**Background**
A maker of powered indoor wheelchairs needs a seat-lift column: a 24 V DC linear actuator that raises and lowers an occupied seat. It fits between the chair's lower frame and the seat. The chair supplies the current and the switch.

**Goals**
- Lift 150 kg (1,500 N) through 250 mm, with the load up to 150 mm off the column's axis in any direction.
- Cover the full stroke in 30 s or less, at 10% duty.
- Hold the seat with no power. An attendant can lower it with a common hand tool.
- A worn-out part must not let the seat drop.
- Resist a 300 N side push at the seat, 500 mm from the axis (150 N m of twist).
- Rock no more than 0.25° at full height from play alone.
- Carry a stop that sets the basic seat height: adjustable over 200 mm without steps, at any angle round the column, holding 5,000 N.

**Constraints**
- Retracted length: 500 mm at most, without the lead's free end. Only the lowest 80 mm may spread sideways. Above that, all but the height stop stays within 80 mm diameter. Width over everything: 290 mm, the lead's free end excepted.
- Mass: 9 kg at most.
- Supply: 24 V for a 100 W motor, 10 A fuse, cut-off at 8 A, leads shorted at rest, two-pole plug. The column must survive running into its end stops.
- Chair bracket: a flat face 32 mm from the column's axis, with six M8 screws in pairs 38, 43 and 38 mm apart. The pairs lie 15 and 23 mm apart along the column.
- Seat: a boss 50 mm across, one M12 screw, and two 6 mm dowels 34 mm apart, parallel to the bracket face.
- Indoor use with dust and spilled drinks; no regular greasing.
- 300 a year, as a middle-priced product.
- The maker has lathes, mills, sheet cutting, bending and welding. Suppliers offer castings, mouldings, extrusions, gears, heat treatment, grinding, plating and catalogue parts.

**Design reasoning**

**1. What the column must stand**

- Lift: 1,500 N. At 150 mm off the axis it adds 1,500 × 0.15 = 225 N m of tilt.
- Side push: 300 N, with 150 N m of twist. At full height the output stands 639 mm above the gear block, so the push adds 300 × 0.639 = 192 N m there. In one plane with the load, that makes 417 N m.
- End stop: the motor pushes until the 8 A cut-off, at about 3,300 N.

**2. Where the motor goes**

An in-line motor is 128 mm long. With the 389 mm column it makes 517 mm before any gearing, over the 500 allowed. A motor beside the tube blocks the height stop and leaves the 80 mm foot. So the motor enters at a right angle, 27 mm from the column's axis and away from the bracket. The retracted length becomes 449 mm over motor and cable tie. The rest leaves room for a hand key behind the block.

**3. Screw and gearing**

- A ball screw would run down under the seat and need a full holding brake. I take a Tr20x4 screw, whose lead angle of 4.05° locks down to a friction of about 0.07. A Tr16x4 would already let go at 0.09.
- Lifting 1,500 N takes 1,500 × 9 mm × tan(4.05° + 5.9°) = 2.4 N m at the screw, and about 2.7 with brake and bearings.
- The bought 100 W motor gives 0.27 N m at 3,350 rpm. A two-start worm on 40 teeth gives 20:1. At an estimated 65% efficiency the screw gets 0.27 × 20 × 0.65 = 3.5 N m, worth 1,950 N of lift.
- Speed is 3,350 / 60 / 20 × 4 = 11.2 mm/s, or 22 s for the stroke. A single-start worm would take 45 s, and would hardly run back under a hand key.
- The throated bronze wheel is bought. The worm has its own two ball bearings, so its thrust of 3.5 / 0.020 = 175 N stays off the motor. The motor's shaft drives it by a cross pin in an open slot, which saves a coupling's length.

**4. Holding the seat if the grease is too good**

Greased bronze can fall below a friction of 0.07. At 0.05 the load would turn the screw with 1,500 × 9 mm × tan(4.05° − 2.96°) = 0.26 N m. So the weight passes through a load brake:

- A plate on the screw presses a PTFE-lined washer onto a free hub, which stands on a 51102 thrust bearing.
- Rising, the hub turns with the screw. Sinking, a wrap spring holds it and the washer slips at 1,500 × 10.5 mm × 0.06 to 0.10 = 0.9 to 1.6 N m.
- The brake needs no current. Lowering costs up to about 2.9 N m, an estimate to be tested.

The bronze nut bears on eight threads: 1,500 / 905 mm² = 1.7 MPa. A steel safety nut follows 1.5 mm below it and takes the seat if the bronze wears through.

**5. Guiding a leaning seat**

- A ring on the nut carrier slides in the honed 64 mm bore, and a bush at the mouth guides the 50 mm inner tube. Both are bronze-filled PTFE. At full stroke their middles are 93.5 mm apart.
- Each guide then carries 225,000 / 93.5 = 2,400 N. At a friction of 0.08 the two drag with 385 N, so the drive needs 1,885 N of its 1,950, plus the wiper and the slide's own weight. A longer overlap would help, but lengthens the column millimetre for millimetre.
- With 0.1 mm of play in each guide, the seat rocks 0.2 / 93.5 = 0.12°.
- The inner tube bends with 225 N m plus 80 from the side push: 305,000 / 4,820 mm³ = 63 MPa in S355. The outer tube's threaded foot takes the whole 417 N m: 417,000 / 8,640 mm³ = 48 MPa.

**6. Keeping the seat from turning**

A square telescope would resist twist by its shape, but the height stop must turn all round. So the tubes are round, and a 10 × 6 steel strip inside the outer tube runs in the carrier's keyway.

- The twist presses the keyway with about 40 MPa, and the guide ring sideways with about 5 kN.
- Eight pins take the shear. If one took it all: 150,000 / 32 / 19.6 mm² = 239 MPa. Seven screws hold the strip down.
- The pin holes are reamed through tube and strip together, because the pins have no play. That makes the two a matched pair.
- Six M4 screws pass the twist from inner tube to carrier, at about 1.1 kN each.
- In one direction the twist tries to unscrew the tube from its M65x1 collar. Thread locker must hold about 2 MPa in shear.

**7. The height stop**

A steel band on a diamond knurl can sit anywhere over about 270 mm and at any angle. At 20 N m the M8 bolt pulls about 12.5 kN, and the hoop 12.5 × 41.5 / 36 = 14.4 kN. Each half then presses the tube with 12.5 + 14.4 = 26.9 kN. At a friction of 0.12 the clamp holds at least 2 × 26.9 × 0.12 = 6.5 kN. Pressed evenly, the bore closes by about 0.03 mm, less than the slide's play.

**8. End stops without switches**

The carrier lands on a polyurethane buffer at each end, and the chair cuts off on current. The upper buffer sits on a sleeve with its own ball bearing, so the turning screw does not grind it against the carrier. Leaving that stop needs an estimated 3.7 of the 5.7 N m available at cut-off. There is no position signal.

**9. Making 300 a year**

| Family | Material and process | What it asks |
|---|---|---|
| Gear block | 6061, milled | Straight bores and holes from five faces. A die would not pay back; steel would add about 1 kg |
| Cover, neck, flange, stop sleeve | 6061, turned | Registers turned in one chucking; the neck needs two |
| Collar, nut carrier | 7075, turned | Strength in screw threads and keyway |
| Worm, brake hub, brake plate | 16MnCr5, hardened and ground | Plain faces and journals |
| Screw, safety nut | C45, turned | Runout beside the screw's thread |
| Tubes | S355 drawn tube, turned | Honed bore in the outer tube; the inner one ground and hard-chromed outside |
| Clamp band | S355 strip, cut and formed | Two like halves, welded |
| Gasket | Fibre sheet, laser-cut | Flat outline |

Bought: motor, worm wheel, bearings, brake washer, buffers, seals, plug, pins and screws.

**10. Lead and sealing**

Two 1.0 mm² cores run in a sleeve, tied to the motor, to the two-pole plug. A wiper closes the mouth, an O-ring the neck, a lip seal the motor and a gasket the cover. The outer tube breathes through a sintered filter.

**11. Assembly**

1. Fit the worm's tip bearing, the 7001 and the thrust bearing into the block. Add collar, brake hub, spring and lower buffer.
2. On the bench, run both nuts onto the screw. Add carrier, upper stop, inner tube with its welded plug, brake plate and lined washer.
3. Pass the screw through the block. From the rear fit key, wheel, bearing, shim, locknut and cover.
4. Screw the strip into the outer tube, ream, wash and pin. Screw the tube onto the collar, then fit the mouth.
5. Turn the worm into mesh. Add neck and motor with three long screws.
6. Tie the lead and fit the clamp.

For service, the motor comes off with three screws. The bronze nut is held by four, reached through the safety nut's flutes once the slide is out.

**12. Check against the brief**

| Target | Verdict |
|---|---|
| 1,500 N, 150 mm off axis | To be tested: about 2% in hand at the top, and that rests on the estimated 65% efficiency. If it is lower, the motor runs above its rated 4.9 A, and its heating decides whether a higher gear ratio is needed, for which the 30 s leave room |
| 250 mm; 30 s | Met: 250 mm; 22 s |
| 10% duty | Motor heating to be tested |
| Holds without power | Met by calculation: the brake holds at least 0.9 N m against the load's 0.26; brake to be tested |
| Hand lowering | 6 mm hexagon key under the rear plug, 62.5 turns; effort to be tested, with the lead unplugged, since a shorted motor resists |
| Worn part | Safety nut; to be tested |
| Side push, 150 N m | Met by stress in tubes and strip pins: 63 MPa of S355's 355, and 239 of about 450 in shear. The collar's six M5 screws must still be worked out, with their preload; thread locker to be tested |
| Rock 0.25° | Met at the drawn sizes: 0.12° from play. Tolerances and wear must stay within 0.1 mm more in each guide; bending under load adds to it |
| Height stop | 270 mm, any angle; 6.5 kN calculated, to be tested, as the loops also bend |
| 500 mm long | Met: 449 |
| Foot 80 mm, column 80 mm diameter | Met: 69 and 70 |
| 290 mm wide | Met: about 261 over the lead loop and the clamp bolt, turned to its widest |
| 9 kg | 7 to 8 estimated; to be weighed |
| 24 V, 100 W, 8 A cut-off | Met: 4.9 A rated; end-stop runs to be tested |
| Bracket and seat | Met; the hardest-pulled M8 sees about 4.7 kN, or some 40 MPa of shear in its 10 mm deep thread, where 6061-T6 yields at about 140 |
| Dust, drinks, no greasing | Greased, and sealed as in section 10. The plain joints of motor flange and collar still need sealant, and the 2.5 mm holes in the motor's rear cap a seal round the 2.2 mm cores; to be tested |
| Middle price | Not costed; prices for 300 a year have to be obtained |

design.py (build123d, millimetres) builds the pieces and their assembly, and ends with product, the parts list, where each made piece names the folder of its shop programs. Its other words: bodies: what moves as one, the first standing still; joins: how the copies of a body hold; joints: a tree, each at 0 in the pose drawn; after: joints that move first; holds_by: the pair that keeps a setting, or hand, or load; loose: taken away before the rest moves; flexible: thin and springy; stops: copies that meet at the end of a range; couples: gears, screws, belts and cables; cables: drawn only; order: each copy with the way it comes from, and how far; show: about six seconds of the product at work; stands: false if it is held, hung or bolted down; mounted: what a wall, door or bench holds; comes_out: pulls right out; part_of: the larger machine; in_place: wound, tied or threaded where it sits; carries: the load of its use; yearly: how many are made in a year; spec: the ratings, loads, sizes and flows of such a product; turn: leaves its place by turning; lead: screwed in along its way; drives: what moves each axis; tools: tool points with their payload; tolerances: datums, sizes and fits that matter, by piece. Part 1 of 2:

FILE: design.py
"""Seat-lift column of a powered wheelchair: 24 V motor, 20:1 worm stage, Tr20x4 screw, 250 mm stroke."""
from math import acos, asin, atan2, ceil, cos, degrees, dist, hypot, pi, radians, sin, sqrt, tan

from build123d import *


# Pieces on the column are built along z, with y up; a name that ends in _AT is a station along the column, measured
# from the gear block's front face. Pieces on the motor's axis are built along z too, and a name in _X places them.

# Ratings
STROKE = 250
RATED_LOAD = 1500
RATED_OFFSET = 150  # of that load from the axis; the guides then drag with 390 N at full stroke
KNOCK, KNOCK_ARM = 300, 500  # a side push on the leg rest, which twists the column with 150 N m
MOTOR_RPM = 3350
RATED_FORCE = 1950  # 0.27 N m x 20 x 65% gives 3.5 N m; screw, brake and bearings take 2.7 N m for 1500 N
PEAK_FORCE = 3300  # at the controller's cut-off of 8 A

# Fits, on the diameter; the journals of screw and worm are js6, a push fit in their bearings and in the wheel's H7 bore
PILOT_PLAY = 0.04
RUNNING_PLAY = 0.06
SLIDE_PLAY = 0.1
DRAWN_BORE_PLAY = 0.3
BUSH_PRESS = 0.04
BEARING_PRESS, SMALL_BEARING_PRESS = 0.02, 0.01
SEAL_PRESS = 0.2
BUFFER_PRESS = 0.5
PIN_SPRING, PIN_PRESS = 0.08, 0.02

# Chamfers and holes
LEAD_IN, EDGE = 0.5, 0.3
CLEARANCE = {4: 4.5, 5: 5.5}
TAP_DRILL = {4: 3.3, 5: 4.2, 6: 5, 8: 6.8, 12: 10.2}
COUNTERSINK = {4: 9}
M5_BORE_D, M5_BORE_DEPTH = 9.5, 6
DRILL_POINT = 140
FINE_PITCH, RELIEF_W = 1, 2

# Gear block
BLOCK_W, BLOCK_L, BLOCK_TOP = 58, 54, 32
BLOCK_H = 90
BLOCK_EDGE = 0.5
MOUNT_HOLES = [(side * x, at) for x, at in ((19, -48), (21.5, -25), (19, -10)) for side in (-1, 1)]
MOUNT_MOUTH = 9.6
MOUNT_THREAD, MOUNT_DRILL = 10, 12
WORM_AT = -BLOCK_L / 2

# The rooms inside the block
GEAR_ROOM_D, GEAR_ROOM_AT = 44, -20
JOURNAL_HOLE_D, WORM_ROOM_D = 20, 20.5
TIP_ROOM_D, TIP_ROOM_L = 14, 4.5

# Worm stage, right-handed
MODULE, WHEEL_TEETH, WORM_STARTS = 1, 40, 2
PRESSURE_ANGLE, BACKLASH, ROOT_PLAY = 20, 0.06, 0.25
WORM_PITCH_D, WHEEL_PITCH_D = 14, MODULE * WHEEL_TEETH
CENTRES = (WORM_PITCH_D + WHEEL_PITCH_D) / 2
WHEEL_D, WHEEL_FACE = WHEEL_PITCH_D + 3 * MODULE, 8
WHEEL_HUB_D, WHEEL_HUB_L = 19, 16
WORM_LEAD = WORM_STARTS * pi * MODULE
WORM_D, WORM_FACE = WORM_PITCH_D + 2 * MODULE, 18
WORM_ROOT_D, WORM_ROOT_GAP = WORM_PITCH_D - 2 * (MODULE + ROOT_PLAY), 0.7
WORM_NECK_D, WORM_NECK_CORNER = 11, 1
WORM_SHOULDER_D, WORM_SHOULDER_L = 17.5, 1.8

# The worm runs in ball bearings of its own, 6802 and 698, which take its thrust, one each way
WORM_HUB_D, HUB_RING_D, HUB_BEARING_D, HUB_BEARING_W = 15, 17.9, 24, 5
WORM_TIP_D, TIP_RING_D, TIP_BEARING_D, TIP_BEARING_W = 8, 11.5, 19, 6
TIP_BEARING_X, WORM_FLOAT = 14, 0.2

# The motor's shaft floats in the worm's hub, and drives it by a cross pin in an open slot
WORM_BORE_D, WORM_BORE_DEPTH, WORM_STAND_OFF = 8.5, 19, 3
WORM_PIN_D, WORM_PIN_L, WORM_PIN_Z = 3, 14, 3.5
WORM_SLOT_W, WORM_SLOT_L, WORM_SLOT_R = 3.3, 6, 0.5

# Bearings of the screw: 51102 for the seat's weight, 7001 in front of the wheel for any pull, and 6001 behind it
BEARING_BORE, BEARING_D, BEARING_W = 12, 28, 8
INNER_RING_D = 17.1
THRUST_BORE, THRUST_D, THRUST_H = 15, 28, 9
THRUST_WASHER, THRUST_BALL = 2.7, 4.5
THRUST_AT = -7
BEARING_SEAT_D = BEARING_D - BEARING_PRESS  # 28 N7
THRUST_SEAT_D = THRUST_D + 0.02  # 28 H8, so that the housing washer centres itself on the balls
WHEEL_AT = WORM_AT - WHEEL_HUB_L / 2
FRONT_BEARING_AT, REAR_BEARING_AT = WHEEL_AT + WHEEL_HUB_L, WHEEL_AT - BEARING_W
SHIM_D, SHIM_T = 18, 0.5
LOCKNUT_D, LOCKNUT_H = 21, 7.6
LOCKNUT_FACE_D, LOCKNUT_SLOT_W = 18, 3

# With no power, the cover plug comes out and a 6 mm hexagon key (ISO 2936) in the screw's foot winds the seat down;
# the worm, with 8 degrees of lead, runs back
CRANK_AF, CRANK_DEPTH, CRANK_DRILL = 6.1, 6, 8
BLANK_D, BLANK_T, BLANK_L = 26, 1, 2.4

# Flush gear cover and its gasket
COVER_D, COVER_T, COVER_L = 48, 4, 18
COVER_TAB_W, COVER_TAB_L, COVER_CORNER = 25, 61, 5.5
COVER_GAP, GASKET_T, END_FLOAT = 0.15, 0.5, 0.4
NUT_ROOM_D = 23
COVER_SCREWS = [(x, y) for y in (-25, 25) for x in (-7, 7)]
COVER_SCREW_L, COVER_THREAD, COVER_DRILL = 12, 9, 11

# Motor
MOTOR_D, HOUSING_L = 63, 119
CAP_L, CAP_BOSS_D, CAP_BOSS_L = 6, 46, 3

# The motor's face and its inside
MOTOR_PILOT_D, MOTOR_PILOT_L = 25, 2
MOTOR_PCD, MOTOR_THREAD, MOTOR_SCREW_L = 40, 11, 14
HOUSING_BORE, SHIELD_D, SHIELD_L = 55, 58, 12
SHAFT_D, SHAFT_IN = 8, 115
SHAFT_END_D, SHAFT_OUT = 7.98, 20
MOTOR_BEARING_D, MOTOR_BEARING_W, MOTOR_RING_D = 22, 7, 12.5  # bearing 608
MOTOR_BEARINGS = (-10, -SHAFT_IN)
MAGNET_BORE, MAGNET_L, MAGNET_ARC = 41.5, 60, 130
CORE_D, CORE_L, FIELD_Z = 40.5, 55, -51
SLOTS, END_TURNS = 12, 9
SLOT_R, SLOT_L, SLOT_W = 14, 9, 3.6
COMMUTATOR_D, COMMUTATOR_L, COMMUTATOR_Z = 20, 16, -104
BRUSH_L, BRUSH_W, BRUSH_H = 12, 5, 8
BRUSH_Z, BRUSH_PLATE_T = -99, 2
TERMINAL_D, TERMINAL_L, PIGTAIL_D = 2, 6, 0.8
TIE_SCREW_R, TIE_SCREW_L = 24.5, 120

# Motor flange and neck
FLANGE_D, FLANGE_L = 60, 11
NECK_D, NECK_L = 59, 8
NECK_X = -BLOCK_W / 2 - NECK_L
MOTOR_X = NECK_X - FLANGE_L

# Registers, seals and screws of the neck
NECK_BOSS_D, NECK_BOSS_L = 28, 2
NECK_SPIGOT_D, NECK_SPIGOT_L = 30, 7
ORING_BORE, ORING_CORD = 27.5, 1.5
ORING_GROOVE_D, ORING_GROOVE_W, ORING_Z = 27.6, 2, 11.5
SEAL_D, SEAL_W = 24, 5
NECK_BORE = 20
NECK_SCREW_R, NECK_SCREW_ANGLES = 21, (-114, 0, 72)  # they surround the axis, and pass wheel, cover and collar screws
NECK_SCREW_L, NECK_HEAD_DEPTH = 70, 5
WORM_X = MOTOR_X + WORM_STAND_OFF
HUB_BEARING_X = NECK_X + NECK_L + NECK_SPIGOT_L + WORM_FLOAT

# Outer tube and collar; the bright end is turned down to the knurl's roots
TUBE_D, TUBE_L, TUBE_AT = 70, 376, 5
KNURL_L, KNURL_PITCH, PLAIN_D = 314, 1.2, 69.4
COLLAR_D = 67

# Their inside, and the M65x1 thread that joins them
TUBE_BORE = 64  # honed, H8
TUBE_THREAD_D, TUBE_THREAD_L, RELIEF_D = 65, 14, 63.4
VENT_D, VENT_Z = 4, 345
FILTER_D, FILTER_T = 6, 1.5
FILTER_SEAT_D, FILTER_SEAT_R = 5.92, 33
COLLAR_L, COLLAR_BORE = 18, 36
COLLAR_PILOT_D, COLLAR_PILOT_L = 38, 3
COLLAR_THROAT, COLLAR_FLOOR = 30, 1.5
COLLAR_SCREWS, COLLAR_SCREW_R, COLLAR_GRIP = 6, 24.5, 9
COLLAR_SCREW_L, COLLAR_THREAD, COLLAR_DRILL = 20, 12.5, 14.5

# Load brake. The seat's weight passes from a plate on the screw through a lined washer into a free hub.
# Rising, the hub turns with the screw and opens the wrap spring (0.25 N m). Sinking, the spring holds the hub
# (up to 2.2 N m) and the washer slips: 0.9 to 1.6 N m under 1500 N, and less with a lighter load.
HUB_AT, HUB_L, DRUM_D = THRUST_AT + THRUST_H, 11, 26
LINING_BORE, LINING_D, LINING_T = 16, 30, 1.5
PLATE_AT, PLATE_T = HUB_AT + HUB_L + LINING_T, 4
JOURNAL_D, FLAT_X = THRUST_BORE - RUNNING_PLAY, 6.5  # as the seat sinks, the journal turns in hub and thrust washer
SPRING_WIRE, SPRING_TURNS, SPRING_PITCH = 2, 3.5, 2.4
SPRING_FREE = 30  # degrees that it is wound further than it sits, which makes it 0.65 smaller than the drum
SPRING_BEND, SPRING_LEG, SPRING_TANG = 4, 4, 6
SPRING_R, SPRING_AT = (DRUM_D + SPRING_WIRE) / 2, 11.6
ANCHOR_X, ANCHOR_Y = SPRING_R + 2 * SPRING_BEND + SPRING_LEG, -SPRING_BEND
ANCHOR_D, ANCHOR_W, ANCHOR_FLOOR = 2.1, 3, 7

# Lead screw, Tr20x4 to DIN 103
SCREW_D, SCREW_LEAD, SCREW_ROOT_D = 20, 4, 15.5
TR_ROOT_GAP, TR_ANGLE = 1.4, 30
SCREW_FOOT_AT, SHOULDER_AT, SHOULDER_L = -52, PLATE_AT + PLATE_T, 2
RUNOUT_AT, RUNOUT_D, RUNOUT_L = SHOULDER_AT + SHOULDER_L, 15.2, 7
WHEEL_KEY = (4, 12, 2.5, 1.8)  # DIN 6885: width, length, depth in the shaft, depth in the hub

# Lower stop: the carrier lands on a buffer in the collar, and neither turns; it gives 2 at the cut-off, with 3.5 of room
FOOT_BUFFER_BORE, FOOT_BUFFER_D, FOOT_BUFFER_T = 45, 60, 8
FOOT_BUFFER_AT = 14

# Carrier, which is the slide's piston, with its guide ring, the bronze nut and the steel safety nut under it
CARRIER_AT = FOOT_BUFFER_AT + FOOT_BUFFER_T
PISTON_D, PISTON_L, POCKET_D = 62.4, 28, 45
GUIDE_BORE, GUIDE_Z, GUIDE_L, GUIDE_GAP = 60.8, 2, 12, 11
SAFETY_AT, SAFETY_D, SAFETY_L = CARRIER_AT + 2, 36, 12
SAFETY_GAP, SAFETY_FLUTE_D = 1.5, 7.2
NUT_AT = SAFETY_AT + SAFETY_L + SAFETY_GAP
NUT_L, NUT_BORE, NUT_ROOT_D = 34, 16, 20.5
NUT_FLANGE_D, NUT_FLANGE_L, NUT_PILOT_D = 44, 5, 28
NUT_SCREW_R, NUT_SCREW_L, NUT_THREAD, NUT_DRILL = 18, 16, 12.5, 14.5
POCKET_L, CARRIER_L = NUT_AT + NUT_FLANGE_L - CARRIER_AT, NUT_AT + NUT_L - CARRIER_AT

# Inner tube, with the output plug welded in; a pin and a notch clock it on the carrier, and six screws hold it
RAM_AT = CARRIER_AT + PISTON_L
RAM_D, RAM_BORE, RAM_L = 50, 44, 336
RAM_SEAT_D, RAM_SEAT_L = 44.5, 22
RAM_SCREWS, RAM_SCREW_L, RAM_SCREW_Z = 6, 8, 13
PIN_D, PIN_L = 5, 8
RAM_PIN_Z, NOTCH_W = 4, PIN_D + 0.2
PLUG_FLANGE_L, PLUG_SPIGOT_L, PLUG_L, PLUG_BOSS_D = 3, 10, 24, 22
PLUG_DOWELS = (6, 17, 10)  # the seat's two dowels, in line with the notch and so with the block's M8 face: hole, radius, depth
OUTPUT_THREAD, OUTPUT_RECESS_D, OUTPUT_RECESS_L = 12, 20, 2
OUTPUT_THREAD_L, OUTPUT_DRILL = 18, 21

# Upper stop and tip guide: a ball bearing 3001 lets them stand still with the slide while the screw turns
BUFFER_AT = CARRIER_AT + CARRIER_L + STROKE
BUFFER_BORE, BUFFER_D, BUFFER_T, BUFFER_SEAT_L = 23, 38, 6, 1.5
STOP_AT, STOP_D, STOP_BORE, STOP_FLOOR = BUFFER_AT + BUFFER_T, 42.2, 24, 3
STOP_BEARING_W = 12
TIP_GUIDE_BORE, TIP_GUIDE_Z, TIP_GUIDE_L, TIP_GUIDE_GAP = 40.6, 4, 9, 7
TIP_AT, TIP_L = STOP_AT + STOP_FLOOR, STOP_BEARING_W - 0.5
SCREW_END_AT = TIP_AT + TIP_L
TIP_SCREW_L, TIP_THREAD, TIP_DRILL = 12, 13, 16
TIP_WASHER_BORE, TIP_WASHER_D, TIP_WASHER_T = 6.4, 17, 3

# Key strip, which keeps the slide from turning: its back fits the bore, grooved pins take the shear and screws hold it down
STRIP_W, STRIP_H, STRIP_L = 10, 6, 280
STRIP_AT = CARRIER_AT + 1
STRIP_HOLES = [7 + 19 * n for n in range(15)]
STRIP_PINS, STRIP_SCREWS = STRIP_HOLES[::2], STRIP_HOLES[1::2]
STRIP_SCREW_L, STRIP_SCREW_R = 8, 34.7
STRIP_PIN_DRILL, STRIP_PIN_DEPTH = 4.8, STRIP_H + 4  # the pin holes are reamed through tube and strip together; the depth counts from the strip's back
KEYWAY_W, KEYWAY_R, KEYWAY_FLARE = STRIP_W + SLIDE_PLAY, 25.5, 1

# End ring and the wiper's rim, measured from the end of the tube
MOUTH_AT = TUBE_AT + TUBE_L
RING_GAP_D, RING_GAP, RING_OUT = 67, 0.8, 4.5
RIM_D, RIM_L, RIM_CHAMFER = 65, 3.5, 2.5

# Their inside, and the mouth bush
RING_IN, RING_THREAD_L = 14, 11
RING_PILOT_D, RING_LIP_D = 63.6, 52
RING_SPANNER = (2.5, 32, 3)
BUSH_D, BUSH_L = 56, 13
BEAD_D, BEAD_L = 56.7, 2.8
BEAD_GROOVE_D, BEAD_GROOVE_W = 57, 3
SNAP_MOUTH_D, SNAP_GROOVE_D = 57.6, 60
SNAP_FROM, SNAP_TO = 0.5, 3
WIPER_BORE, WIPER_HEEL_D, WIPER_LIP_D = 54.6, 50.4, 49.6
LIP_GROOVE_W, LIP_ROOT = 1.5, 2  # the groove behind the lip lets it bend

# Band clamp; at 20 N m on its bolt it holds about 10 kN along the knurl
CLAMP_AT, BAND_W, WINDOW_W = 84, 44, 17.5
BAND_T, LOOP_R, LOOP_CENTRE = 2, 9.25, (23, 41.5)
LAP_ANGLE, LAP_GAP, WINDOW_TAIL = 30, 0.02, 12
BARREL_D, BARREL_L, BARREL_CHAMFER = 18, 41, 1
BOLT_HOLE_D, HEAD_SEAT_D, HEAD_SEAT = 8.4, 13.5, 5.5
CLAMP_BOLT_L, CLAMP_THREAD_L, CLAMP_PITCH = 80, 62, 1.25
BOLT_LOOSE = 720  # degrees that free the band
LOCK_WASHER_BORE, LOCK_WASHER_D, LOCK_WASHER_T = 8.4, 13, 1.2
TIP_CAP_D, TIP_CAP_BORE, TIP_CAP_L = 13, 7.4, 22
TIP_CAP_X = 38
CLAMP_RANGE = [WORM_AT + NECK_D / 2 - LEAD_IN + BAND_W / 2 - CLAMP_AT, TUBE_AT + KNURL_L - BAND_W / 2 - CLAMP_AT]

WIRE_D, SLEEVE_D, SLEEVE_BORE = 2.2, 6.2, 5.2
TIE_X, TIE_W, TIE_T = -82, 4.8, 1.3
TIE_HEAD, TIE_HEAD_ANGLE = (5.5, 9, 8), -110
MOTOR_Z = MOTOR_D / 2 + SLEEVE_D + TIE_T
COLUMN_Z = MOTOR_Z + CENTRES
LEAD_Z = TIE_T + SLEEVE_D / 2

# The lead's way, and its plug
LEAD_HOLES, LEAD_HOLE_D = [(12.5, 6), (15.5, 6)], 2.5
LEAD_LOOP = [((-185, 20, 21.5), [0, -1, -0.5]), ((-171, 8, 9), [1, 0.1, -0.4])]
SLEEVE_FROM_X, SLEEVE_BEND_X = -130, -40
SLEEVE_BEND_R, SLEEVE_BEND = 168, 36
SOCKET_PLACE, SOCKET_ANGLE = (68.5, 72), 60
SOCKET_L, SOCKET_W, SOCKET_H = 49, 9, 10
SOCKET_NOSE, SOCKET_FLANGE_W, SOCKET_FLANGE_L = 5, 19, 4.5
CONTACT_D, CONTACT_BORE, CONTACT_L = 3, 2.1, 28
CONTACT_FROM, POLE_PITCH = 18, 4.2


def polar(radius, angle, centre=(0, 0)):
    return centre[0] + radius * cos(radians(angle)), centre[1] + radius * sin(radians(angle))


COLLAR_HOLES = [polar(COLLAR_SCREW_R, 30 + n * 360 / COLLAR_SCREWS) for n in range(COLLAR_SCREWS)]
MOTOR_HOLES = [polar(MOTOR_PCD / 2, 30 + n * 90) for n in range(4)]
NECK_HOLES = [polar(NECK_SCREW_R, angle) for angle in NECK_SCREW_ANGLES]
NUT_HOLES = [polar(NUT_SCREW_R, 45 + n * 90) for n in range(4)]
RAM_SCREW_ANGLES = [30 + n * 360 / RAM_SCREWS for n in range(RAM_SCREWS)]
TIE_HOLES = [(0, side * TIE_SCREW_R) for side in (-1, 1)]
POLES = [Location((0, 0, level * POLE_PITCH / 2), (0, 90, 0)) for level in (1, -1)]
UP = (Align.CENTER, Align.CENTER, Align.MIN)
DOWN = (Align.CENTER, Align.CENTER, Align.MAX)


def chamfered(corners):
    """A turned contour as (diameter, z) points, from corners (diameter, z) or (diameter, z, chamfer)."""
    points = []
    for n, (d, z, *size) in enumerate(corners):
        if not size:
            points.append((d, z))
            continue
        for other_d, other_z, *_ in (corners[n - 1], corners[(n + 1) % len(corners)]):
            share = size[0] / hypot((other_d - d) / 2, other_z - z)
            points.append((d + (other_d - d) * share, z + (other_z - z) * share))
    return points


def half_section(corners):
    """The sketch that is revolved about z."""
    with BuildSketch(Plane.XZ) as section:
        Polygon(*[(d / 2, z) for d, z in chamfered(corners)], align=None)
    return section.sketch


def radial(radius, angle, z):
    """A place on a round piece, with its z pointing outward."""
    return Rot(0, 0, angle) * Location((radius, 0, z), (0, 90, 0))


def point_depth(d):
    return d / 2 / tan(radians(DRILL_POINT / 2))


def tapped_hole(size, thread, drilled, mouth=None):
    """A blind tapped hole, from z = 0 downward."""
    drill = TAP_DRILL[size]
    rim = [(mouth, 0), (size, (size - mouth) / 2)] if mouth else [(size, 0)]
    with BuildPart() as hole:
        revolve(half_section([(0, 0), *rim, (size, -thread), (drill, -thread), (drill, -drilled), (0, -drilled - point_depth(drill))]), Axis.Z)
    return hole.part


def helical_groove(root_d, crest_d, root_gap, angle, lead, start, turns):
    """The turns of a right-handed groove with straight flanks, whose middle crosses +x at z = start."""
    over_d = crest_d + (0.4 if crest_d > root_d else -0.4)
    half_mouth = root_gap / 2 + abs(over_d - root_d) / 2 * tan(radians(angle / 2))
    with BuildPart() as turn:
        with BuildLine() as path:
            Helix(lead, lead, root_d / 2)
        sweep(half_section([(root_d, -root_gap / 2), (over_d, -half_mouth), (over_d, half_mouth), (root_d, root_gap / 2)]), path.line, is_frenet=True)
    return [Pos(0, 0, start + n * lead) * turn.part for n in range(turns)]


def keyway(key, bore):
    """The sketch of a hub's keyway, toward +x."""
    width, _, _, depth = key
    with BuildSketch() as way:
        Rectangle(bore / 2 + depth, width, align=(Align.MIN, Align.CENTER))
    return way.sketch


def cover_outline(grown=0.0):
    """A disc with a tab for two screws above and below."""
    with BuildSketch() as outline:
        Circle(COVER_D / 2)
        Rectangle(COVER_TAB_W, COVER_TAB_L)
        fillet([corner for corner in outline.vertices() if abs(corner.Y) > 1], COVER_CORNER)
        if grown:
            offset(amount=grown)
    return outline.sketch


# Gear head

NECK_SEAT_L, WORM_ROOM_L = NECK_SPIGOT_L + LEAD_IN, BLOCK_W / 2 + TIP_BEARING_X
HUB_SEAT_L, TIP_SEAT_D = HUB_BEARING_W + WORM_FLOAT, TIP_BEARING_D - SMALL_BEARING_PRESS


def make_gear_block():
    top = Plane((0, BLOCK_TOP, 0), x_dir=(1, 0, 0), z_dir=(0, 1, 0))
    motor_side = Plane((-BLOCK_W / 2, -CENTRES, WORM_AT), x_dir=(0, -1, 0), z_dir=(-1, 0, 0))
    far_side = Plane((BLOCK_W / 2, -CENTRES, WORM_AT), x_dir=(0, -1, 0), z_dir=(1, 0, 0))
    rear = Plane((0, 0, -BLOCK_L), x_dir=(1, 0, 0), z_dir=(0, 0, -1))
    with BuildPart() as block:
        with Locations((0, BLOCK_TOP, 0)):
            Box(BLOCK_W, BLOCK_H, BLOCK_L, align=(Align.CENTER, Align.MAX, Align.MAX))
        chamfer(block.edges(), BLOCK_EDGE)
        # Six M8 holes for the chair's bracket
        with Locations(top), Locations(*[(x, -at) for x, at in MOUNT_HOLES]):
            add(tapped_hole(8, MOUNT_THREAD, MOUNT_DRILL, MOUNT_MOUTH), mode=Mode.SUBTRACT)
        # Cover recess, gear room and the seat of bearing 7001
        extrude(rear * cover_outline(COVER_GAP), -COVER_T - GASKET_T, mode=Mode.SUBTRACT)
        with Locations(rear.offset(-COVER_T - GASKET_T)), Locations(*COVER_SCREWS):
            add(tapped_hole(4, COVER_THREAD, COVER_DRILL), mode=Mode.SUBTRACT)
        recess_at, seat_at, pilot_at = COVER_T + GASKET_T - BLOCK_L, FRONT_BEARING_AT + BEARING_W, -COLLAR_PILOT_L - LEAD_IN
        revolve(half_section([
            (0, recess_at), (GEAR_ROOM_D + 2 * EDGE, recess_at), (GEAR_ROOM_D, recess_at + EDGE), (GEAR_ROOM_D, GEAR_ROOM_AT),
            (BEARING_SEAT_D, GEAR_ROOM_AT, LEAD_IN), (BEARING_SEAT_D, seat_at), (JOURNAL_HOLE_D, seat_at), (JOURNAL_HOLE_D, THRUST_AT),
            (THRUST_SEAT_D, THRUST_AT), (THRUST_SEAT_D, pilot_at, LEAD_IN), (COLLAR_PILOT_D, pilot_at),
            (COLLAR_PILOT_D, -LEAD_IN), (COLLAR_PILOT_D + 2 * LEAD_IN, 0), (0, 0)]), Axis.Z, mode=Mode.SUBTRACT)
        with Locations(*COLLAR_HOLES):
            add(tapped_hole(5, COLLAR_THREAD, COLLAR_DRILL), mode=Mode.SUBTRACT)
        # Seats of the neck and the worm's two bearings, and the three screws that draw the motor on
        with Locations(motor_side):
            CounterSinkHole(NECK_SPIGOT_D / 2, NECK_SPIGOT_D / 2 + 2 * LEAD_IN, NECK_SEAT_L, 90)
            Hole(WORM_ROOM_D / 2, WORM_ROOM_L)
            Hole(TIP_ROOM_D / 2, WORM_ROOM_L + TIP_BEARING_W + TIP_ROOM_L)
        for depth, d, length in ((NECK_SEAT_L, HUB_BEARING_D, HUB_SEAT_L), (WORM_ROOM_L, TIP_SEAT_D, TIP_BEARING_W)):
            with Locations(motor_side.offset(-depth)):
                CounterSinkHole(d / 2, d / 2 + LEAD_IN, length, 90)
        with Locations(far_side), Locations(*NECK_HOLES):
            CounterBoreHole(CLEARANCE[5] / 2, M5_BORE_D / 2, NECK_HEAD_DEPTH)
    return block.part


COVER_SEAT_Z = REAR_BEARING_AT + BLOCK_L - END_FLOAT


def make_gear_cover():
    with BuildPart() as cover:
        extrude(cover_outline(), COVER_T)
        Cylinder((GEAR_ROOM_D - PILOT_PLAY) / 2, COVER_L, align=UP)
        with Locations((0, 0, COVER_L)):
            CounterBoreHole(NUT_ROOM_D / 2, BEARING_D / 2, COVER_L - COVER_SEAT_Z)
        chamfer(cover.edges().group_by(Axis.Z)[-1], LEAD_IN)
        with Locations(-Plane.XY), Locations(*COVER_SCREWS):
            CounterSinkHole(CLEARANCE[4] / 2, COUNTERSINK[4] / 2, COVER_T, 90)
    return cover.part


def make_cover_gasket():
    with BuildPart() as gasket:
        extrude(cover_outline(), GASKET_T)
        Hole(GEAR_ROOM_D / 2 + COVER_GAP)
        with Locations(*COVER_SCREWS):
            Hole(CLEARANCE[4] / 2)
    return gasket.part


FLANGE_OUTSIDE = [(FLANGE_D, FLANGE_L, LEAD_IN), (FLANGE_D, 0, EDGE)]
FLANGE_INSIDE = [(MOTOR_PILOT_D, 0, LEAD_IN), (MOTOR_PILOT_D, FLANGE_L - NECK_BOSS_L - LEAD_IN),
                 (NECK_BOSS_D, FLANGE_L - NECK_BOSS_L - LEAD_IN), (NECK_BOSS_D, FLANGE_L, EDGE)]


def make_motor_flange():
    with BuildPart() as flange:
        revolve(half_section(FLANGE_OUTSIDE + FLANGE_INSIDE), Axis.Z)
        with Locations((0, 0, FLANGE_L)):
            with Locations(*MOTOR_HOLES):  # the motor's face: pilot 25, four M5 on a circle of 40
                CounterBoreHole(CLEARANCE[5] / 2, M5_BORE_D / 2, M5_BORE_DEPTH)
            with Locations(*NECK_HOLES):
                Hole(5 / 2)
    return flange.part


NECK_END = NECK_L + NECK_SPIGOT_L
NECK_OUTSIDE = [(NECK_SPIGOT_D - PILOT_PLAY, NECK_END, LEAD_IN), (NECK_SPIGOT_D - PILOT_PLAY, NECK_L), (NECK_D, NECK_L, LEAD_IN),
                (NECK_D, 0, EDGE), (NECK_BOSS_D - PILOT_PLAY, 0), (NECK_BOSS_D - PILOT_PLAY, -NECK_BOSS_L, EDGE)]
NECK_INSIDE = [(SEAL_D, -NECK_BOSS_L, LEAD_IN), (SEAL_D, SEAL_W - NECK_BOSS_L), (NECK_BORE, SEAL_W - NECK_BOSS_L), (NECK_BORE, NECK_END)]


def make_neck():  # its spigot retains the worm's bearing
    with BuildPart() as neck:
        revolve(half_section(NECK_OUTSIDE + NECK_INSIDE), Axis.Z)
        with Locations((0, 0, ORING_Z - ORING_GROOVE_W / 2)):
            add(make_washer(ORING_GROOVE_D, NECK_SPIGOT_D, ORING_GROOVE_W), mode=Mode.SUBTRACT)
        with Locations(*NECK_HOLES):
            Hole(CLEARANCE[5] / 2)
    return neck.part


WORM_HUB_L = HUB_BEARING_X + HUB_BEARING_W - WORM_X
WORM_NECK_Z = WORM_HUB_L + WORM_SHOULDER_L
WORM_FROM, WORM_TO = -WORM_X - WORM_FACE / 2, -WORM_X + WORM_FACE / 2
WORM_TIP_Z = TIP_BEARING_X - WORM_X
WORM_L = WORM_TIP_Z + TIP_BEARING_W
WORM_CHAMFER = (WORM_D - WORM_NECK_D) / 2
WORM_OUTSIDE = [(WORM_TIP_D, WORM_L, LEAD_IN), (WORM_TIP_D, WORM_TIP_Z), (WORM_NECK_D, WORM_TIP_Z), (WORM_NECK_D, WORM_TO),
                (WORM_D, WORM_TO - WORM_CHAMFER), (WORM_D, WORM_FROM + WORM_CHAMFER), (WORM_NECK_D, WORM_FROM),
                (WORM_NECK_D, WORM_NECK_Z, WORM_NECK_CORNER), (WORM_SHOULDER_D, WORM_NECK_Z), (WORM_SHOULDER_D, WORM_HUB_L),
                (WORM_HUB_D, WORM_HUB_L), (WORM_HUB_D, 0, 1)]
WORM_INSIDE = [(WORM_BORE_D, 0, LEAD_IN), (WORM_BORE_D, WORM_BORE_DEPTH), (0, WORM_BORE_DEPTH + point_depth(WORM_BORE_D)), (0, WORM_L)]


def make_worm():
    with BuildPart() as worm:
        revolve(half_section(WORM_OUTSIDE + WORM_INSIDE), Axis.Z)
        for start in range(WORM_STARTS):
            first = -WORM_X - (2 - start / WORM_STARTS) * WORM_LEAD
            add(helical_groove(WORM_ROOT_D, WORM_D, WORM_ROOT_GAP, 2 * PRESSURE_ANGLE, WORM_LEAD, first, 4), mode=Mode.SUBTRACT)
        with BuildSketch(Plane.XZ):
            RectangleRounded(WORM_SLOT_W, 2 * WORM_SLOT_L, WORM_SLOT_R)
        extrude(amount=WORM_HUB_D, both=True, mode=Mode.SUBTRACT)
    return worm.part


def wheel_flank(off, side):
    """From root to tip, the flank that the worm's thread rolls out in the wheel, in the plane that lies off from the worm's axis."""
    pitch_r, twist, slope = WHEEL_PITCH_D / 2, WORM_LEAD / (2 * pi), tan(radians(PRESSURE_ANGLE))
    deepest, shallowest = sqrt((WORM_D / 2 + ROOT_PLAY) ** 2 - off**2), WORM_PITCH_D / 2 - 1.35 * MODULE
    points = []
    for n in range(5):
        height = deepest + (shallowest - deepest) * n / 4
        r, depth = hypot(height, off), height - WORM_PITCH_D / 2
        along = twist * asin(off / r) + side * (pi * MODULE / 4 + BACKLASH / 2 - (r - WORM_PITCH_D / 2) * slope)
        contact = depth * r / (twist * off / r + side * slope * height)
        points.append(polar(hypot(contact, pitch_r - depth), degrees(atan2(depth - pitch_r, contact) - (contact - along) / pitch_r)))
    return [polar(CENTRES - deepest - 0.05, degrees(atan2(points[0][1], points[0][0]))), *points]


def make_worm_wheel():  # a stock wheel, whose hollow teeth wrap round the worm and touch it along lines
    middle = WHEEL_HUB_L / 2
    with BuildPart() as gap:
        for n in range(-3, 4):
            off = n * (WHEEL_FACE + 0.4) / 6
            left, right = wheel_flank(off, -1), wheel_flank(off, 1)
            with BuildSketch(Plane.XY.offset(middle + off)):
                with BuildLine():
                    Polyline(left[1], left[0], right[0], right[1])
                    Spline(right[1:])
                    Line(right[-1], left[-1])
                    Spline(left[:0:-1])
                make_face()
        loft()
    with BuildPart() as wheel:
        with Locations((0, 0, middle)):
            Cylinder(WHEEL_D / 2, WHEEL_FACE)
            Torus(CENTRES, WORM_PITCH_D / 2 - MODULE, mode=Mode.SUBTRACT)
        with PolarLocations(0, WHEEL_TEETH, 180 / WHEEL_TEETH):
            add(gap.part, mode=Mode.SUBTRACT)
        Cylinder(WHEEL_HUB_D / 2, WHEEL_HUB_L, align=UP)
        revolve(half_section([(0, 0), (BEARING_BORE + 2 * EDGE, 0), (BEARING_BORE, EDGE), (BEARING_BORE, WHEEL_HUB_L - EDGE),
                              (BEARING_BORE + 2 * EDGE, WHEEL_HUB_L), (0, WHEEL_HUB_L)]), Axis.Z, mode=Mode.SUBTRACT)
        extrude(keyway(WHEEL_KEY, BEARING_BORE), WHEEL_HUB_L, mode=Mode.SUBTRACT)
    return wheel.part


# Screw and brake

THREAD_AT = RUNOUT_AT + RUNOUT_L
THREAD_TURNS = int((TIP_AT - RUNOUT_AT) / SCREW_LEAD)
THREAD_CHAMFER = (SCREW_D - RUNOUT_D) / 2
LOCK_RELIEF_D = BEARING_BORE - 1.6
SCREW_OUTSIDE = [
    (BEARING_BORE, SCREW_END_AT, LEAD_IN), (BEARING_BORE, TIP_AT), (RUNOUT_D, TIP_AT), (SCREW_D, TIP_AT - THREAD_CHAMFER),
    (SCREW_D, THREAD_AT), (RUNOUT_D, THREAD_AT), (RUNOUT_D, RUNOUT_AT), (SCREW_D, RUNOUT_AT), (SCREW_D, SHOULDER_AT, EDGE),
    (JOURNAL_D, SHOULDER_AT), (JOURNAL_D, THRUST_AT, LEAD_IN), (BEARING_BORE, THRUST_AT),
    (BEARING_BORE, REAR_BEARING_AT + RELIEF_W), (LOCK_RELIEF_D, REAR_BEARING_AT + RELIEF_W), (LOCK_RELIEF_D, REAR_BEARING_AT),
    (BEARING_BORE, REAR_BEARING_AT), (BEARING_BORE, SCREW_FOOT_AT, 0.7)]


def make_lead_screw():
    width, length, depth, _ = WHEEL_KEY
    with BuildPart() as screw:
        revolve(half_section([(0, SCREW_END_AT), *SCREW_OUTSIDE, (0, SCREW_FOOT_AT)]), Axis.Z)
        with Locations((0, 0, SCREW_END_AT)):
            add(tapped_hole(6, TIP_THREAD, TIP_DRILL), mode=Mode.SUBTRACT)
        # Socket for the hand key
        revolve(half_section([(0, SCREW_FOOT_AT), (CRANK_AF, SCREW_FOOT_AT), (CRANK_AF, SCREW_FOOT_AT + CRANK_DRILL),
                              (0, SCREW_FOOT_AT + CRANK_DRILL + point_depth(CRANK_AF))]), Axis.Z, mode=Mode.SUBTRACT)
        with BuildSketch(Plane.XY.offset(SCREW_FOOT_AT)):
            RegularPolygon(CRANK_AF / 2 + 0.01, 6, major_radius=False)
        extrude(amount=CRANK_DEPTH, mode=Mode.SUBTRACT)
        # Keyseat of the wheel, and the flat that drives the brake plate
        with BuildSketch(Plane.YZ.offset(BEARING_BORE / 2 - depth)), Locations((0, WORM_AT)):
            SlotOverall(length, width, rotation=90)
        extrude(amount=width, mode=Mode.SUBTRACT)
        with Locations((FLAT_X, 0, THRUST_AT)):
            Box(JOURNAL_D, JOURNAL_D, SHOULDER_AT - THRUST_AT, align=(Align.MIN, Align.CENTER, Align.MIN), mode=Mode.SUBTRACT)
        add(helical_groove(SCREW_ROOT_D, SCREW_D, TR_ROOT_GAP, TR_ANGLE, SCREW_LEAD, RUNOUT_AT + SCREW_LEAD, THREAD_TURNS), mode=Mode.SUBTRACT, clean=False)
    return screw.part


HUB_OUTSIDE = [(DRUM_D, HUB_L, LEAD_IN), (DRUM_D, 0, LEAD_IN)]
HUB_INSIDE = [(THRUST_BORE, 0, LEAD_IN), (THRUST_BORE, HUB_L, LEAD_IN)]


def make_brake_hub():  # it runs free on the screw
    with BuildPart() as hub:
        revolve(half_section(HUB_OUTSIDE + HUB_INSIDE), Axis.Z)
    return hub.part


PLATE_OUTSIDE = [(DRUM_D, PLATE_T, EDGE), (DRUM_D, 0, EDGE)]
PLATE_BORE, PLATE_FLAT = THRUST_BORE + SLIDE_PLAY, FLAT_X + SLIDE_PLAY / 2


def make_brake_plate():  # its D-shaped hole turns it with the screw
    with BuildPart() as plate:
        revolve(half_section([*PLATE_OUTSIDE, (0, 0), (0, PLATE_T)]), Axis.Z)
        with BuildSketch():
            Circle(PLATE_BORE / 2)
            split(bisect_by=Plane.YZ.offset(PLATE_FLAT), keep=Keep.BOTTOM)
        extrude(amount=PLATE_T, mode=Mode.SUBTRACT)
    return plate.part


def make_brake_spring():
    """The leg lies at z = 0 and ends in a tang; the coil runs down from it, left-handed."""
    knee = SPRING_R + SPRING_BEND
    with BuildPart() as spring:
        with BuildLine() as wire:
            tang = Line((ANCHOR_X, ANCHOR_Y, -SPRING_BEND - SPRING_TANG), (ANCHOR_X, ANCHOR_Y, -SPRING_BEND))
            hook = TangentArc(tang @ 1, (knee + SPRING_LEG, ANCHOR_Y, 0), tangent=tang % 1)
            leg = Line(hook @ 1, (knee, ANCHOR_Y))
            JernArc(leg @ 1, leg % 1, SPRING_BEND, -90)
            coil = Helix(SPRING_PITCH, SPRING_TURNS * SPRING_PITCH, SPRING_R, lefthand=True, mode=Mode.PRIVATE)
            add(coil.rotate(Axis.X, 180))
        with BuildSketch(Plane(tang @ 0, z_dir=tang % 0)):
            Circle(SPRING_WIRE / 2)
        sweep(path=wire.wire())
    return spring.part


# Column

COLLAR_OUTSIDE = [(TUBE_THREAD_D, COLLAR_L, 0.8), (TUBE_THREAD_D, TUBE_AT + RELIEF_W), (RELIEF_D, TUBE_AT + RELIEF_W), (RELIEF_D, TUBE_AT),
                  (COLLAR_D, TUBE_AT), (COLLAR_D, 0, EDGE), (COLLAR_PILOT_D - PILOT_PLAY, 0), (COLLAR_PILOT_D - PILOT_PLAY, -COLLAR_PILOT_L, LEAD_IN)]
COLLAR_INSIDE = [(COLLAR_THROAT, -COLLAR_PILOT_L), (COLLAR_THROAT, COLLAR_FLOOR), (COLLAR_BORE, COLLAR_FLOOR), (COLLAR_BORE, FOOT_BUFFER_AT, EDGE),
                 (FOOT_BUFFER_D - BUFFER_PRESS, FOOT_BUFFER_AT), (FOOT_BUFFER_D - BUFFER_PRESS, COLLAR_L, EDGE)]


def make_collar():
    with BuildPart() as collar:
        revolve(half_section(COLLAR_OUTSIDE + COLLAR_INSIDE), Axis.Z)
        with Locations((0, 0, COLLAR_L)), Locations(*COLLAR_HOLES):
            CounterBoreHole(CLEARANCE[5] / 2, M5_BORE_D / 2, COLLAR_L - COLLAR_GRIP)
        # Slot and hole that anchor the brake spring's leg
        with BuildSketch(Plane.XY.offset(ANCHOR_FLOOR)):
            SlotCenterPoint((ANCHOR_X / 2, ANCHOR_Y), (ANCHOR_X, ANCHOR_Y), ANCHOR_W)
        extrude(amount=COLLAR_L, mode=Mode.SUBTRACT)
        with Locations((ANCHOR_X, ANCHOR_Y)):
            Hole(ANCHOR_D / 2)
    return collar.part


TUBE_OUTSIDE = [(PLAIN_D, TUBE_L, EDGE), (PLAIN_D, KNURL_L), (TUBE_D, KNURL_L), (TUBE_D, 0, 0.8)]
TUBE_INSIDE = [(TUBE_THREAD_D, 0, EDGE), (TUBE_THREAD_D, TUBE_THREAD_L), (TUBE_BORE, TUBE_THREAD_L),
               (TUBE_BORE, TUBE_L - TUBE_THREAD_L), (TUBE_THREAD_D, TUBE_L - TUBE_THREAD_L), (TUBE_THREAD_D, TUBE_L, EDGE)]
TUBE_PINS, TUBE_SCREWS = ([STRIP_AT - TUBE_AT + z for z in holes] for holes in (STRIP_PINS, STRIP_SCREWS))
TUBE_COUNTERSINK = COUNTERSINK[4] + TUBE_D - 2 * STRIP_SCREW_R


def make_outer_tube():
    # The first KNURL_L carry a diamond knurl
    with BuildPart() as tube:
        revolve(half_section(TUBE_OUTSIDE + TUBE_INSIDE), Axis.Z)
        # Screws and pins of the key strip, and a breather, in the underside
        with Locations(Plane.XZ.offset(TUBE_D / 2)):
            with Locations(*[(0, z) for z in TUBE_SCREWS]):
                CounterSinkHole(CLEARANCE[4] / 2, TUBE_COUNTERSINK / 2, TUBE_D - TUBE_BORE, 90)
            with Locations(*[(0, z) for z in TUBE_PINS]):
                Hole(PIN_D / 2, TUBE_D - TUBE_BORE)
            with Locations((0, VENT_Z)):
                CounterBoreHole(VENT_D / 2, FILTER_SEAT_D / 2, TUBE_D / 2 - FILTER_SEAT_R, TUBE_D - TUBE_BORE)
    return tube.part


def make_key_strip():  # its origin lies on its round back
    with BuildPart() as strip:
        with BuildSketch():
            Rectangle(STRIP_W, STRIP_H, align=(Align.CENTER, Align.MIN))
            with Locations((0, TUBE_BORE / 2)):
                Circle(TUBE_BORE / 2, mode=Mode.INTERSECT)
        extrude(amount=STRIP_L)
        for d, holes in ((4, STRIP_SCREWS), (PIN_D, STRIP_PINS)):
            with Locations(Plane.XZ), Locations(*[(0, z) for z in holes]):
                Hole(d / 2)
    return strip.part


RING_OUTSIDE = [(PLAIN_D, RING_OUT, 0.8), (PLAIN_D, RING_GAP), (RING_GAP_D, RING_GAP), (RING_GAP_D, 0), (RELIEF_D, 0), (RELIEF_D, -RELIEF_W),
                (TUBE_THREAD_D, -RELIEF_W), (TUBE_THREAD_D, 0.7 - RING_THREAD_L), (RING_PILOT_D, -RING_THREAD_L), (RING_PILOT_D, -RING_IN, LEAD_IN)]
BEAD_GROOVE = BUSH_L - RING_IN - BEAD_GROOVE_W, BUSH_L - RING_IN
RING_INSIDE = [(BUSH_D, -RING_IN, LEAD_IN), (BUSH_D, BEAD_GROOVE[0]), (BEAD_GROOVE_D, BEAD_GROOVE[0]), (BEAD_GROOVE_D, BEAD_GROOVE[1]),
               (RING_LIP_D, BEAD_GROOVE[1]), (RING_LIP_D, SNAP_FROM),
               (SNAP_GROOVE_D, SNAP_FROM), (SNAP_GROOVE_D, SNAP_TO), (SNAP_MOUTH_D, SNAP_TO), (SNAP_MOUTH_D, RING_OUT, LEAD_IN)]


def make_end_ring():
    hole, radius, depth = RING_SPANNER
    with BuildPart() as ring:
        revolve(half_section(RING_OUTSIDE + RING_INSIDE), Axis.Z)
        with Locations((0, 0, RING_OUT)), PolarLocations(radius, 2):
            Hole(hole / 2, depth)
    return ring.part


BUSH_OUTSIDE = [(BUSH_D - LEAD_IN, BUSH_L), (BEAD_D, BUSH_L - BEAD_L / 2), (BEAD_D, BUSH_L - BEAD_L),
                (BUSH_D + BUSH_PRESS, BUSH_L - BEAD_L), (BUSH_D + BUSH_PRESS, 0, EDGE)]
BUSH_INSIDE = [(RAM_D, 0, EDGE), (RAM_D, BUSH_L, LEAD_IN)]


def make_mouth_bush():  # its bead snaps into the end ring, and the inner tube keeps it there
    with BuildPart() as bush:
        revolve(half_section(BUSH_OUTSIDE + BUSH_INSIDE), Axis.Z)
    return bush.part


RIM_END = RING_OUT + RIM_L
WIPER_OUTSIDE = [(RIM_D, RIM_END, RIM_CHAMFER), (RIM_D, RING_OUT), (SNAP_MOUTH_D, RING_OUT), (SNAP_MOUTH_D, SNAP_TO),
                 (SNAP_GROOVE_D - 0.2, SNAP_TO), (SNAP_GROOVE_D - 0.2, SNAP_TO - 1), (SNAP_MOUTH_D - 0.6, SNAP_FROM + 0.1)]
WIPER_INSIDE = [(WIPER_HEEL_D, SNAP_FROM + 0.1), (WIPER_HEEL_D, LIP_ROOT + LEAD_IN), (WIPER_LIP_D, RING_OUT - LEAD_IN), (WIPER_LIP_D, RING_OUT),
                (WIPER_BORE, RING_OUT), (WIPER_BORE, RIM_END)]


def make_wiper():  # it is folded into the end ring; the inner tube then leaves its bead no room to come out
    with BuildPart() as wiper:
        revolve(half_section(WIPER_OUTSIDE + WIPER_INSIDE), Axis.Z)
        with Locations((0, 0, LIP_ROOT)):
            add(make_washer(WIPER_BORE - 2 * LIP_GROOVE_W, WIPER_BORE, RING_OUT - LIP_ROOT), mode=Mode.SUBTRACT)
    return wiper.part


# Slide

def nut_phase(at):
    """Where, below a nut whose foot stands at that station, the crest of the screw's thread crosses +x."""
    return (RUNOUT_AT + SCREW_LEAD / 2 - at) % SCREW_LEAD - SCREW_LEAD


def nut_groove(at, length):
    start = nut_phase(at)
    return helical_groove(NUT_ROOT_D, NUT_BORE, TR_ROOT_GAP, TR_ANGLE, SCREW_LEAD, start, ceil((length - start) / SCREW_LEAD + 0.5))


NUT_OUTSIDE = [(NUT_PILOT_D - PILOT_PLAY, NUT_L, LEAD_IN), (NUT_PILOT_D - PILOT_PLAY, NUT_FLANGE_L), (NUT_FLANGE_D, NUT_FLANGE_L, EDGE), (NUT_FLANGE_D, 0, EDGE)]

NUT_INSIDE = [(NUT_BORE, 0, 1), (NUT_BORE, NUT_L, 1)]


def make_lift_nut():  # its flange carries the load, and four screws take torque and pull
    with BuildPart() as nut:
        revolve(half_section(NUT_OUTSIDE + NUT_INSIDE), Axis.Z)
        with Locations(*NUT_HOLES):
            Hole(CLEARANCE[4] / 2)
        add(nut_groove(NUT_AT, NUT_L), mode=Mode.SUBTRACT, clean=False)
    return nut.part


SAFETY_OUTSIDE = [(SAFETY_D, SAFETY_L, EDGE), (SAFETY_D, 0, EDGE)]
SAFETY_INSIDE = [(NUT_BORE, 0, 1), (NUT_BORE, SAFETY_L, 1)]


def make_safety_nut():
    """It follows without load, kept from turning by the heads of the nut's screws; a worn-out lift nut sinks onto it."""
    with BuildPart() as nut:
        revolve(half_section(SAFETY_OUTSIDE + SAFETY_INSIDE), Axis.Z)
        with Locations(*NUT_HOLES):
            Hole(SAFETY_FLUTE_D / 2)
        add(nut_groove(SAFETY_AT, SAFETY_L), mode=Mode.SUBTRACT, clean=False)
    return nut.part


GUIDE_GROOVE = GUIDE_Z - SLIDE_PLAY, GUIDE_Z + GUIDE_L + SLIDE_PLAY
CARRIER_OUTSIDE = [(RAM_SEAT_D - PILOT_PLAY, CARRIER_L, 1), (RAM_SEAT_D - PILOT_PLAY, PISTON_L), (PISTON_D, PISTON_L, 1), (PISTON_D, GUIDE_GROOVE[1]),
                   (GUIDE_BORE, GUIDE_GROOVE[1]), (GUIDE_BORE, GUIDE_GROOVE[0]), (PISTON_D, GUIDE_GROOVE[0]), (PISTON_D, 0, LEAD_IN)]
CARRIER_INSIDE = [(POCKET_D, 0, LEAD_IN), (POCKET_D, POCKET_L), (NUT_PILOT_D, POCKET_L, LEAD_IN), (NUT_PILOT_D, CARRIER_L, EDGE)]
KEYWAY_FLANK = [(KEYWAY_W / 2, 0), (KEYWAY_W / 2, PISTON_L - KEYWAY_FLARE), (KEYWAY_W / 2 + KEYWAY_FLARE, PISTON_L)]


def make_nut_carrier():
    spigot_r, wall = RAM_SEAT_D / 2, (RAM_SEAT_D - NUT_PILOT_D) / 2 + 1
    with BuildPart() as carrier:
        revolve(half_section(CARRIER_OUTSIDE + CARRIER_INSIDE), Axis.Z)
        with BuildSketch(Plane.XZ.offset(KEYWAY_R)):
            Polygon(*KEYWAY_FLANK, *[(-x, z) for x, z in reversed(KEYWAY_FLANK)], align=None)
        extrude(amount=2 * STRIP_H, mode=Mode.SUBTRACT)
        with Locations(*[Location((*at, POCKET_L), (180, 0, 0)) for at in NUT_HOLES]):
            add(tapped_hole(4, NUT_THREAD, NUT_DRILL), mode=Mode.SUBTRACT)
        with Locations(*[radial(spigot_r, angle, PISTON_L + RAM_SCREW_Z) for angle in RAM_SCREW_ANGLES]):
            Hole(4 / 2, wall)
        with Locations(radial(spigot_r, 0, PISTON_L + RAM_PIN_Z)):
            Hole(PIN_D / 2, wall)
    return carrier.part


def split_band(bore, outside, length, gap):
    """A thin guide band with a gap toward -y, by which it is sprung into its groove and lets air pass."""
    with BuildPart() as band:
        revolve(half_section([(outside, length, EDGE), (outside, 0, EDGE), (bore, 0), (bore, length)]), Axis.Z)
        Box(gap, outside, length, align=(Align.CENTER, Align.MAX, Align.MIN), mode=Mode.SUBTRACT)
    return band.part


GUIDE_BAND = GUIDE_BORE, TUBE_BORE - SLIDE_PLAY, GUIDE_L, GUIDE_GAP


def make_guide_ring():  # the key strip lies in its gap
    return split_band(*GUIDE_BAND)


TRACK_D = RAM_D - SLIDE_PLAY
RAM_OUTSIDE = [(TRACK_D, RAM_L), (TRACK_D, 0, EDGE)]
RAM_INSIDE = [(RAM_SEAT_D, 0, LEAD_IN), (RAM_SEAT_D, RAM_SEAT_L), (RAM_BORE, RAM_SEAT_L + LEAD_IN),
              (RAM_BORE, RAM_L - PLUG_SPIGOT_L - 1), (RAM_SEAT_D, RAM_L - PLUG_SPIGOT_L - LEAD_IN), (RAM_SEAT_D, RAM_L, LEAD_IN)]
RAM_VENT_Z = RAM_SEAT_L + VENT_D


def make_inner_tube():
    with BuildPart() as tube:
        revolve(half_section(RAM_OUTSIDE + RAM_INSIDE), Axis.Z)
        with Locations(*[radial(TRACK_D / 2, angle, RAM_SCREW_Z) for angle in RAM_SCREW_ANGLES]):
            CounterSinkHole(CLEARANCE[4] / 2, COUNTERSINK[4] / 2, RAM_D - RAM_BORE, 90)
        with BuildSketch(Plane.YZ):
            SlotCenterPoint((0, 0), (0, RAM_PIN_Z + LEAD_IN), NOTCH_W)
        extrude(amount=RAM_D, mode=Mode.SUBTRACT)
        with Locations(radial(RAM_D / 2, 0, RAM_VENT_Z)):
            Hole(VENT_D / 2, RAM_D - RAM_BORE)
    return tube.part


PLUG_OUTSIDE = [(TRACK_D, PLUG_FLANGE_L, LEAD_IN), (TRACK_D, 0), (RAM_SEAT_D - PILOT_PLAY, 0), (RAM_SEAT_D - PILOT_PLAY, -PLUG_SPIGOT_L, 0.8),
                (PLUG_BOSS_D, -PLUG_SPIGOT_L), (PLUG_BOSS_D, -PLUG_L, LEAD_IN)]
OUTPUT_FLOOR = PLUG_FLANGE_L - OUTPUT_RECESS_L
PLUG_INSIDE = [(0, -PLUG_L), (0, OUTPUT_FLOOR), (OUTPUT_RECESS_D, OUTPUT_FLOOR), (OUTPUT_RECESS_D, PLUG_FLANGE_L, LEAD_IN)]


def make_output_plug():  # the output face has a recessed, blind M12 thread and two dowel holes
    hole, radius, depth = PLUG_DOWELS
    with BuildPart() as plug:
        revolve(half_section(PLUG_OUTSIDE + PLUG_INSIDE), Axis.Z)
        with Locations((0, 0, OUTPUT_FLOOR)):
            add(tapped_hole(OUTPUT_THREAD, OUTPUT_THREAD_L, OUTPUT_DRILL), mode=Mode.SUBTRACT)
        with Locations((0, 0, PLUG_FLANGE_L)), PolarLocations(radius, 2):
            Hole(hole / 2, depth)
    return plug.part


STOP_L = STOP_FLOOR + STOP_BEARING_W
TIP_GROOVE = TIP_GUIDE_Z - SLIDE_PLAY, TIP_GUIDE_Z + TIP_GUIDE_L + SLIDE_PLAY
STOP_OUTSIDE = [(STOP_D, STOP_L, LEAD_IN), (STOP_D, TIP_GROOVE[1]), (TIP_GUIDE_BORE, TIP_GROOVE[1]), (TIP_GUIDE_BORE, TIP_GROOVE[0]),
                (STOP_D, TIP_GROOVE[0]), (STOP_D, -BUFFER_SEAT_L, EDGE)]
STOP_INSIDE = [(BUFFER_D - BUFFER_PRESS, -BUFFER_SEAT_L, EDGE), (BUFFER_D - BUFFER_PRESS, 0), (STOP_BORE, 0), (STOP_BORE, STOP_FLOOR),
               (BEARING_SEAT_D, STOP_FLOOR), (BEARING_SEAT_D, STOP_L, LEAD_IN)]


def make_stop_sleeve():  # on the tip's bearing, it backs the upper buffer and bears the tip guide
    with BuildPart() as sleeve:
        revolve(half_section(STOP_OUTSIDE + STOP_INSIDE), Axis.Z)
    return sleeve.part


TIP_BAND = TIP_GUIDE_BORE, RAM_BORE - DRAWN_BORE_PLAY, TIP_GUIDE_L, TIP_GUIDE_GAP


def make_tip_guide():
    return split_band(*TIP_BAND)


# Clamp

BAND_R = (TUBE_D + BAND_T) / 2
LAP_R = BAND_R + BAND_T + LAP_GAP
EYE_R = LOOP_R + BAND_T / 2
LOOP_REACH, LOOP_ANGLE = hypot(*LOOP_CENTRE), degrees(atan2(LOOP_CENTRE[1], LOOP_CENTRE[0]))
LEAVE_ANGLE = LOOP_ANGLE - degrees(acos((BAND_R + EYE_R) / LOOP_REACH))
RETURN_ANGLE = LOOP_ANGLE - degrees(acos((LAP_R - EYE_R) / LOOP_REACH))
BAND_RISE = dist(polar(BAND_R, LEAVE_ANGLE), polar(EYE_R, LEAVE_ANGLE + 180, LOOP_CENTRE))
BAND_RETURN = dist(polar(EYE_R, RETURN_ANGLE, LOOP_CENTRE), polar(LAP_R, RETURN_ANGLE))


def make_clamp_band():  # one of two like halves, which are welded together under the tube
    """Its end leaves the tube, loops round its barrel, and comes back to a lap with two spot welds of 7."""
    with BuildPart() as band:
        with BuildSketch():
            with BuildLine():
                for side in (-BAND_T / 2, BAND_T / 2):
                    hoop = CenterArc((0, 0), BAND_R + side, -90, 90 + LEAVE_ANGLE)
                    eye = CenterArc(LOOP_CENTRE, EYE_R - side, RETURN_ANGLE, LEAVE_ANGLE + 180 - RETURN_ANGLE)
                    lap = CenterArc((0, 0), LAP_R - side, RETURN_ANGLE - LAP_ANGLE, LAP_ANGLE)
                    Line(hoop @ 1, eye @ 1)
                    Line(eye @ 0, lap @ 1)
                Line(hoop @ 0, (0, -TUBE_D / 2))
                Line(lap @ 0, polar(LAP_R + BAND_T / 2, RETURN_ANGLE - LAP_ANGLE))
            make_face()
        extrude(amount=BAND_W / 2, both=True)
        # The window for the bolt runs right through the loop
        with BuildSketch():
            with BuildLine():
                eye = CenterArc(LOOP_CENTRE, EYE_R, RETURN_ANGLE, LEAVE_ANGLE + 180 - RETURN_ANGLE)
                PolarLine(eye @ 0, WINDOW_TAIL, RETURN_ANGLE - 90)
                PolarLine(eye @ 1, 2 * BAND_T, LEAVE_ANGLE - 90)
            trace(line_width=2 * BAND_T)
        extrude(amount=WINDOW_W / 2, both=True, mode=Mode.SUBTRACT)
    return band.part


BARREL_OUTSIDE = [(BARREL_D, BARREL_L / 2, BARREL_CHAMFER), (BARREL_D, -BARREL_L / 2, BARREL_CHAMFER)]
BARREL_INSIDE = [(0, -BARREL_L / 2), (0, BARREL_L / 2)]
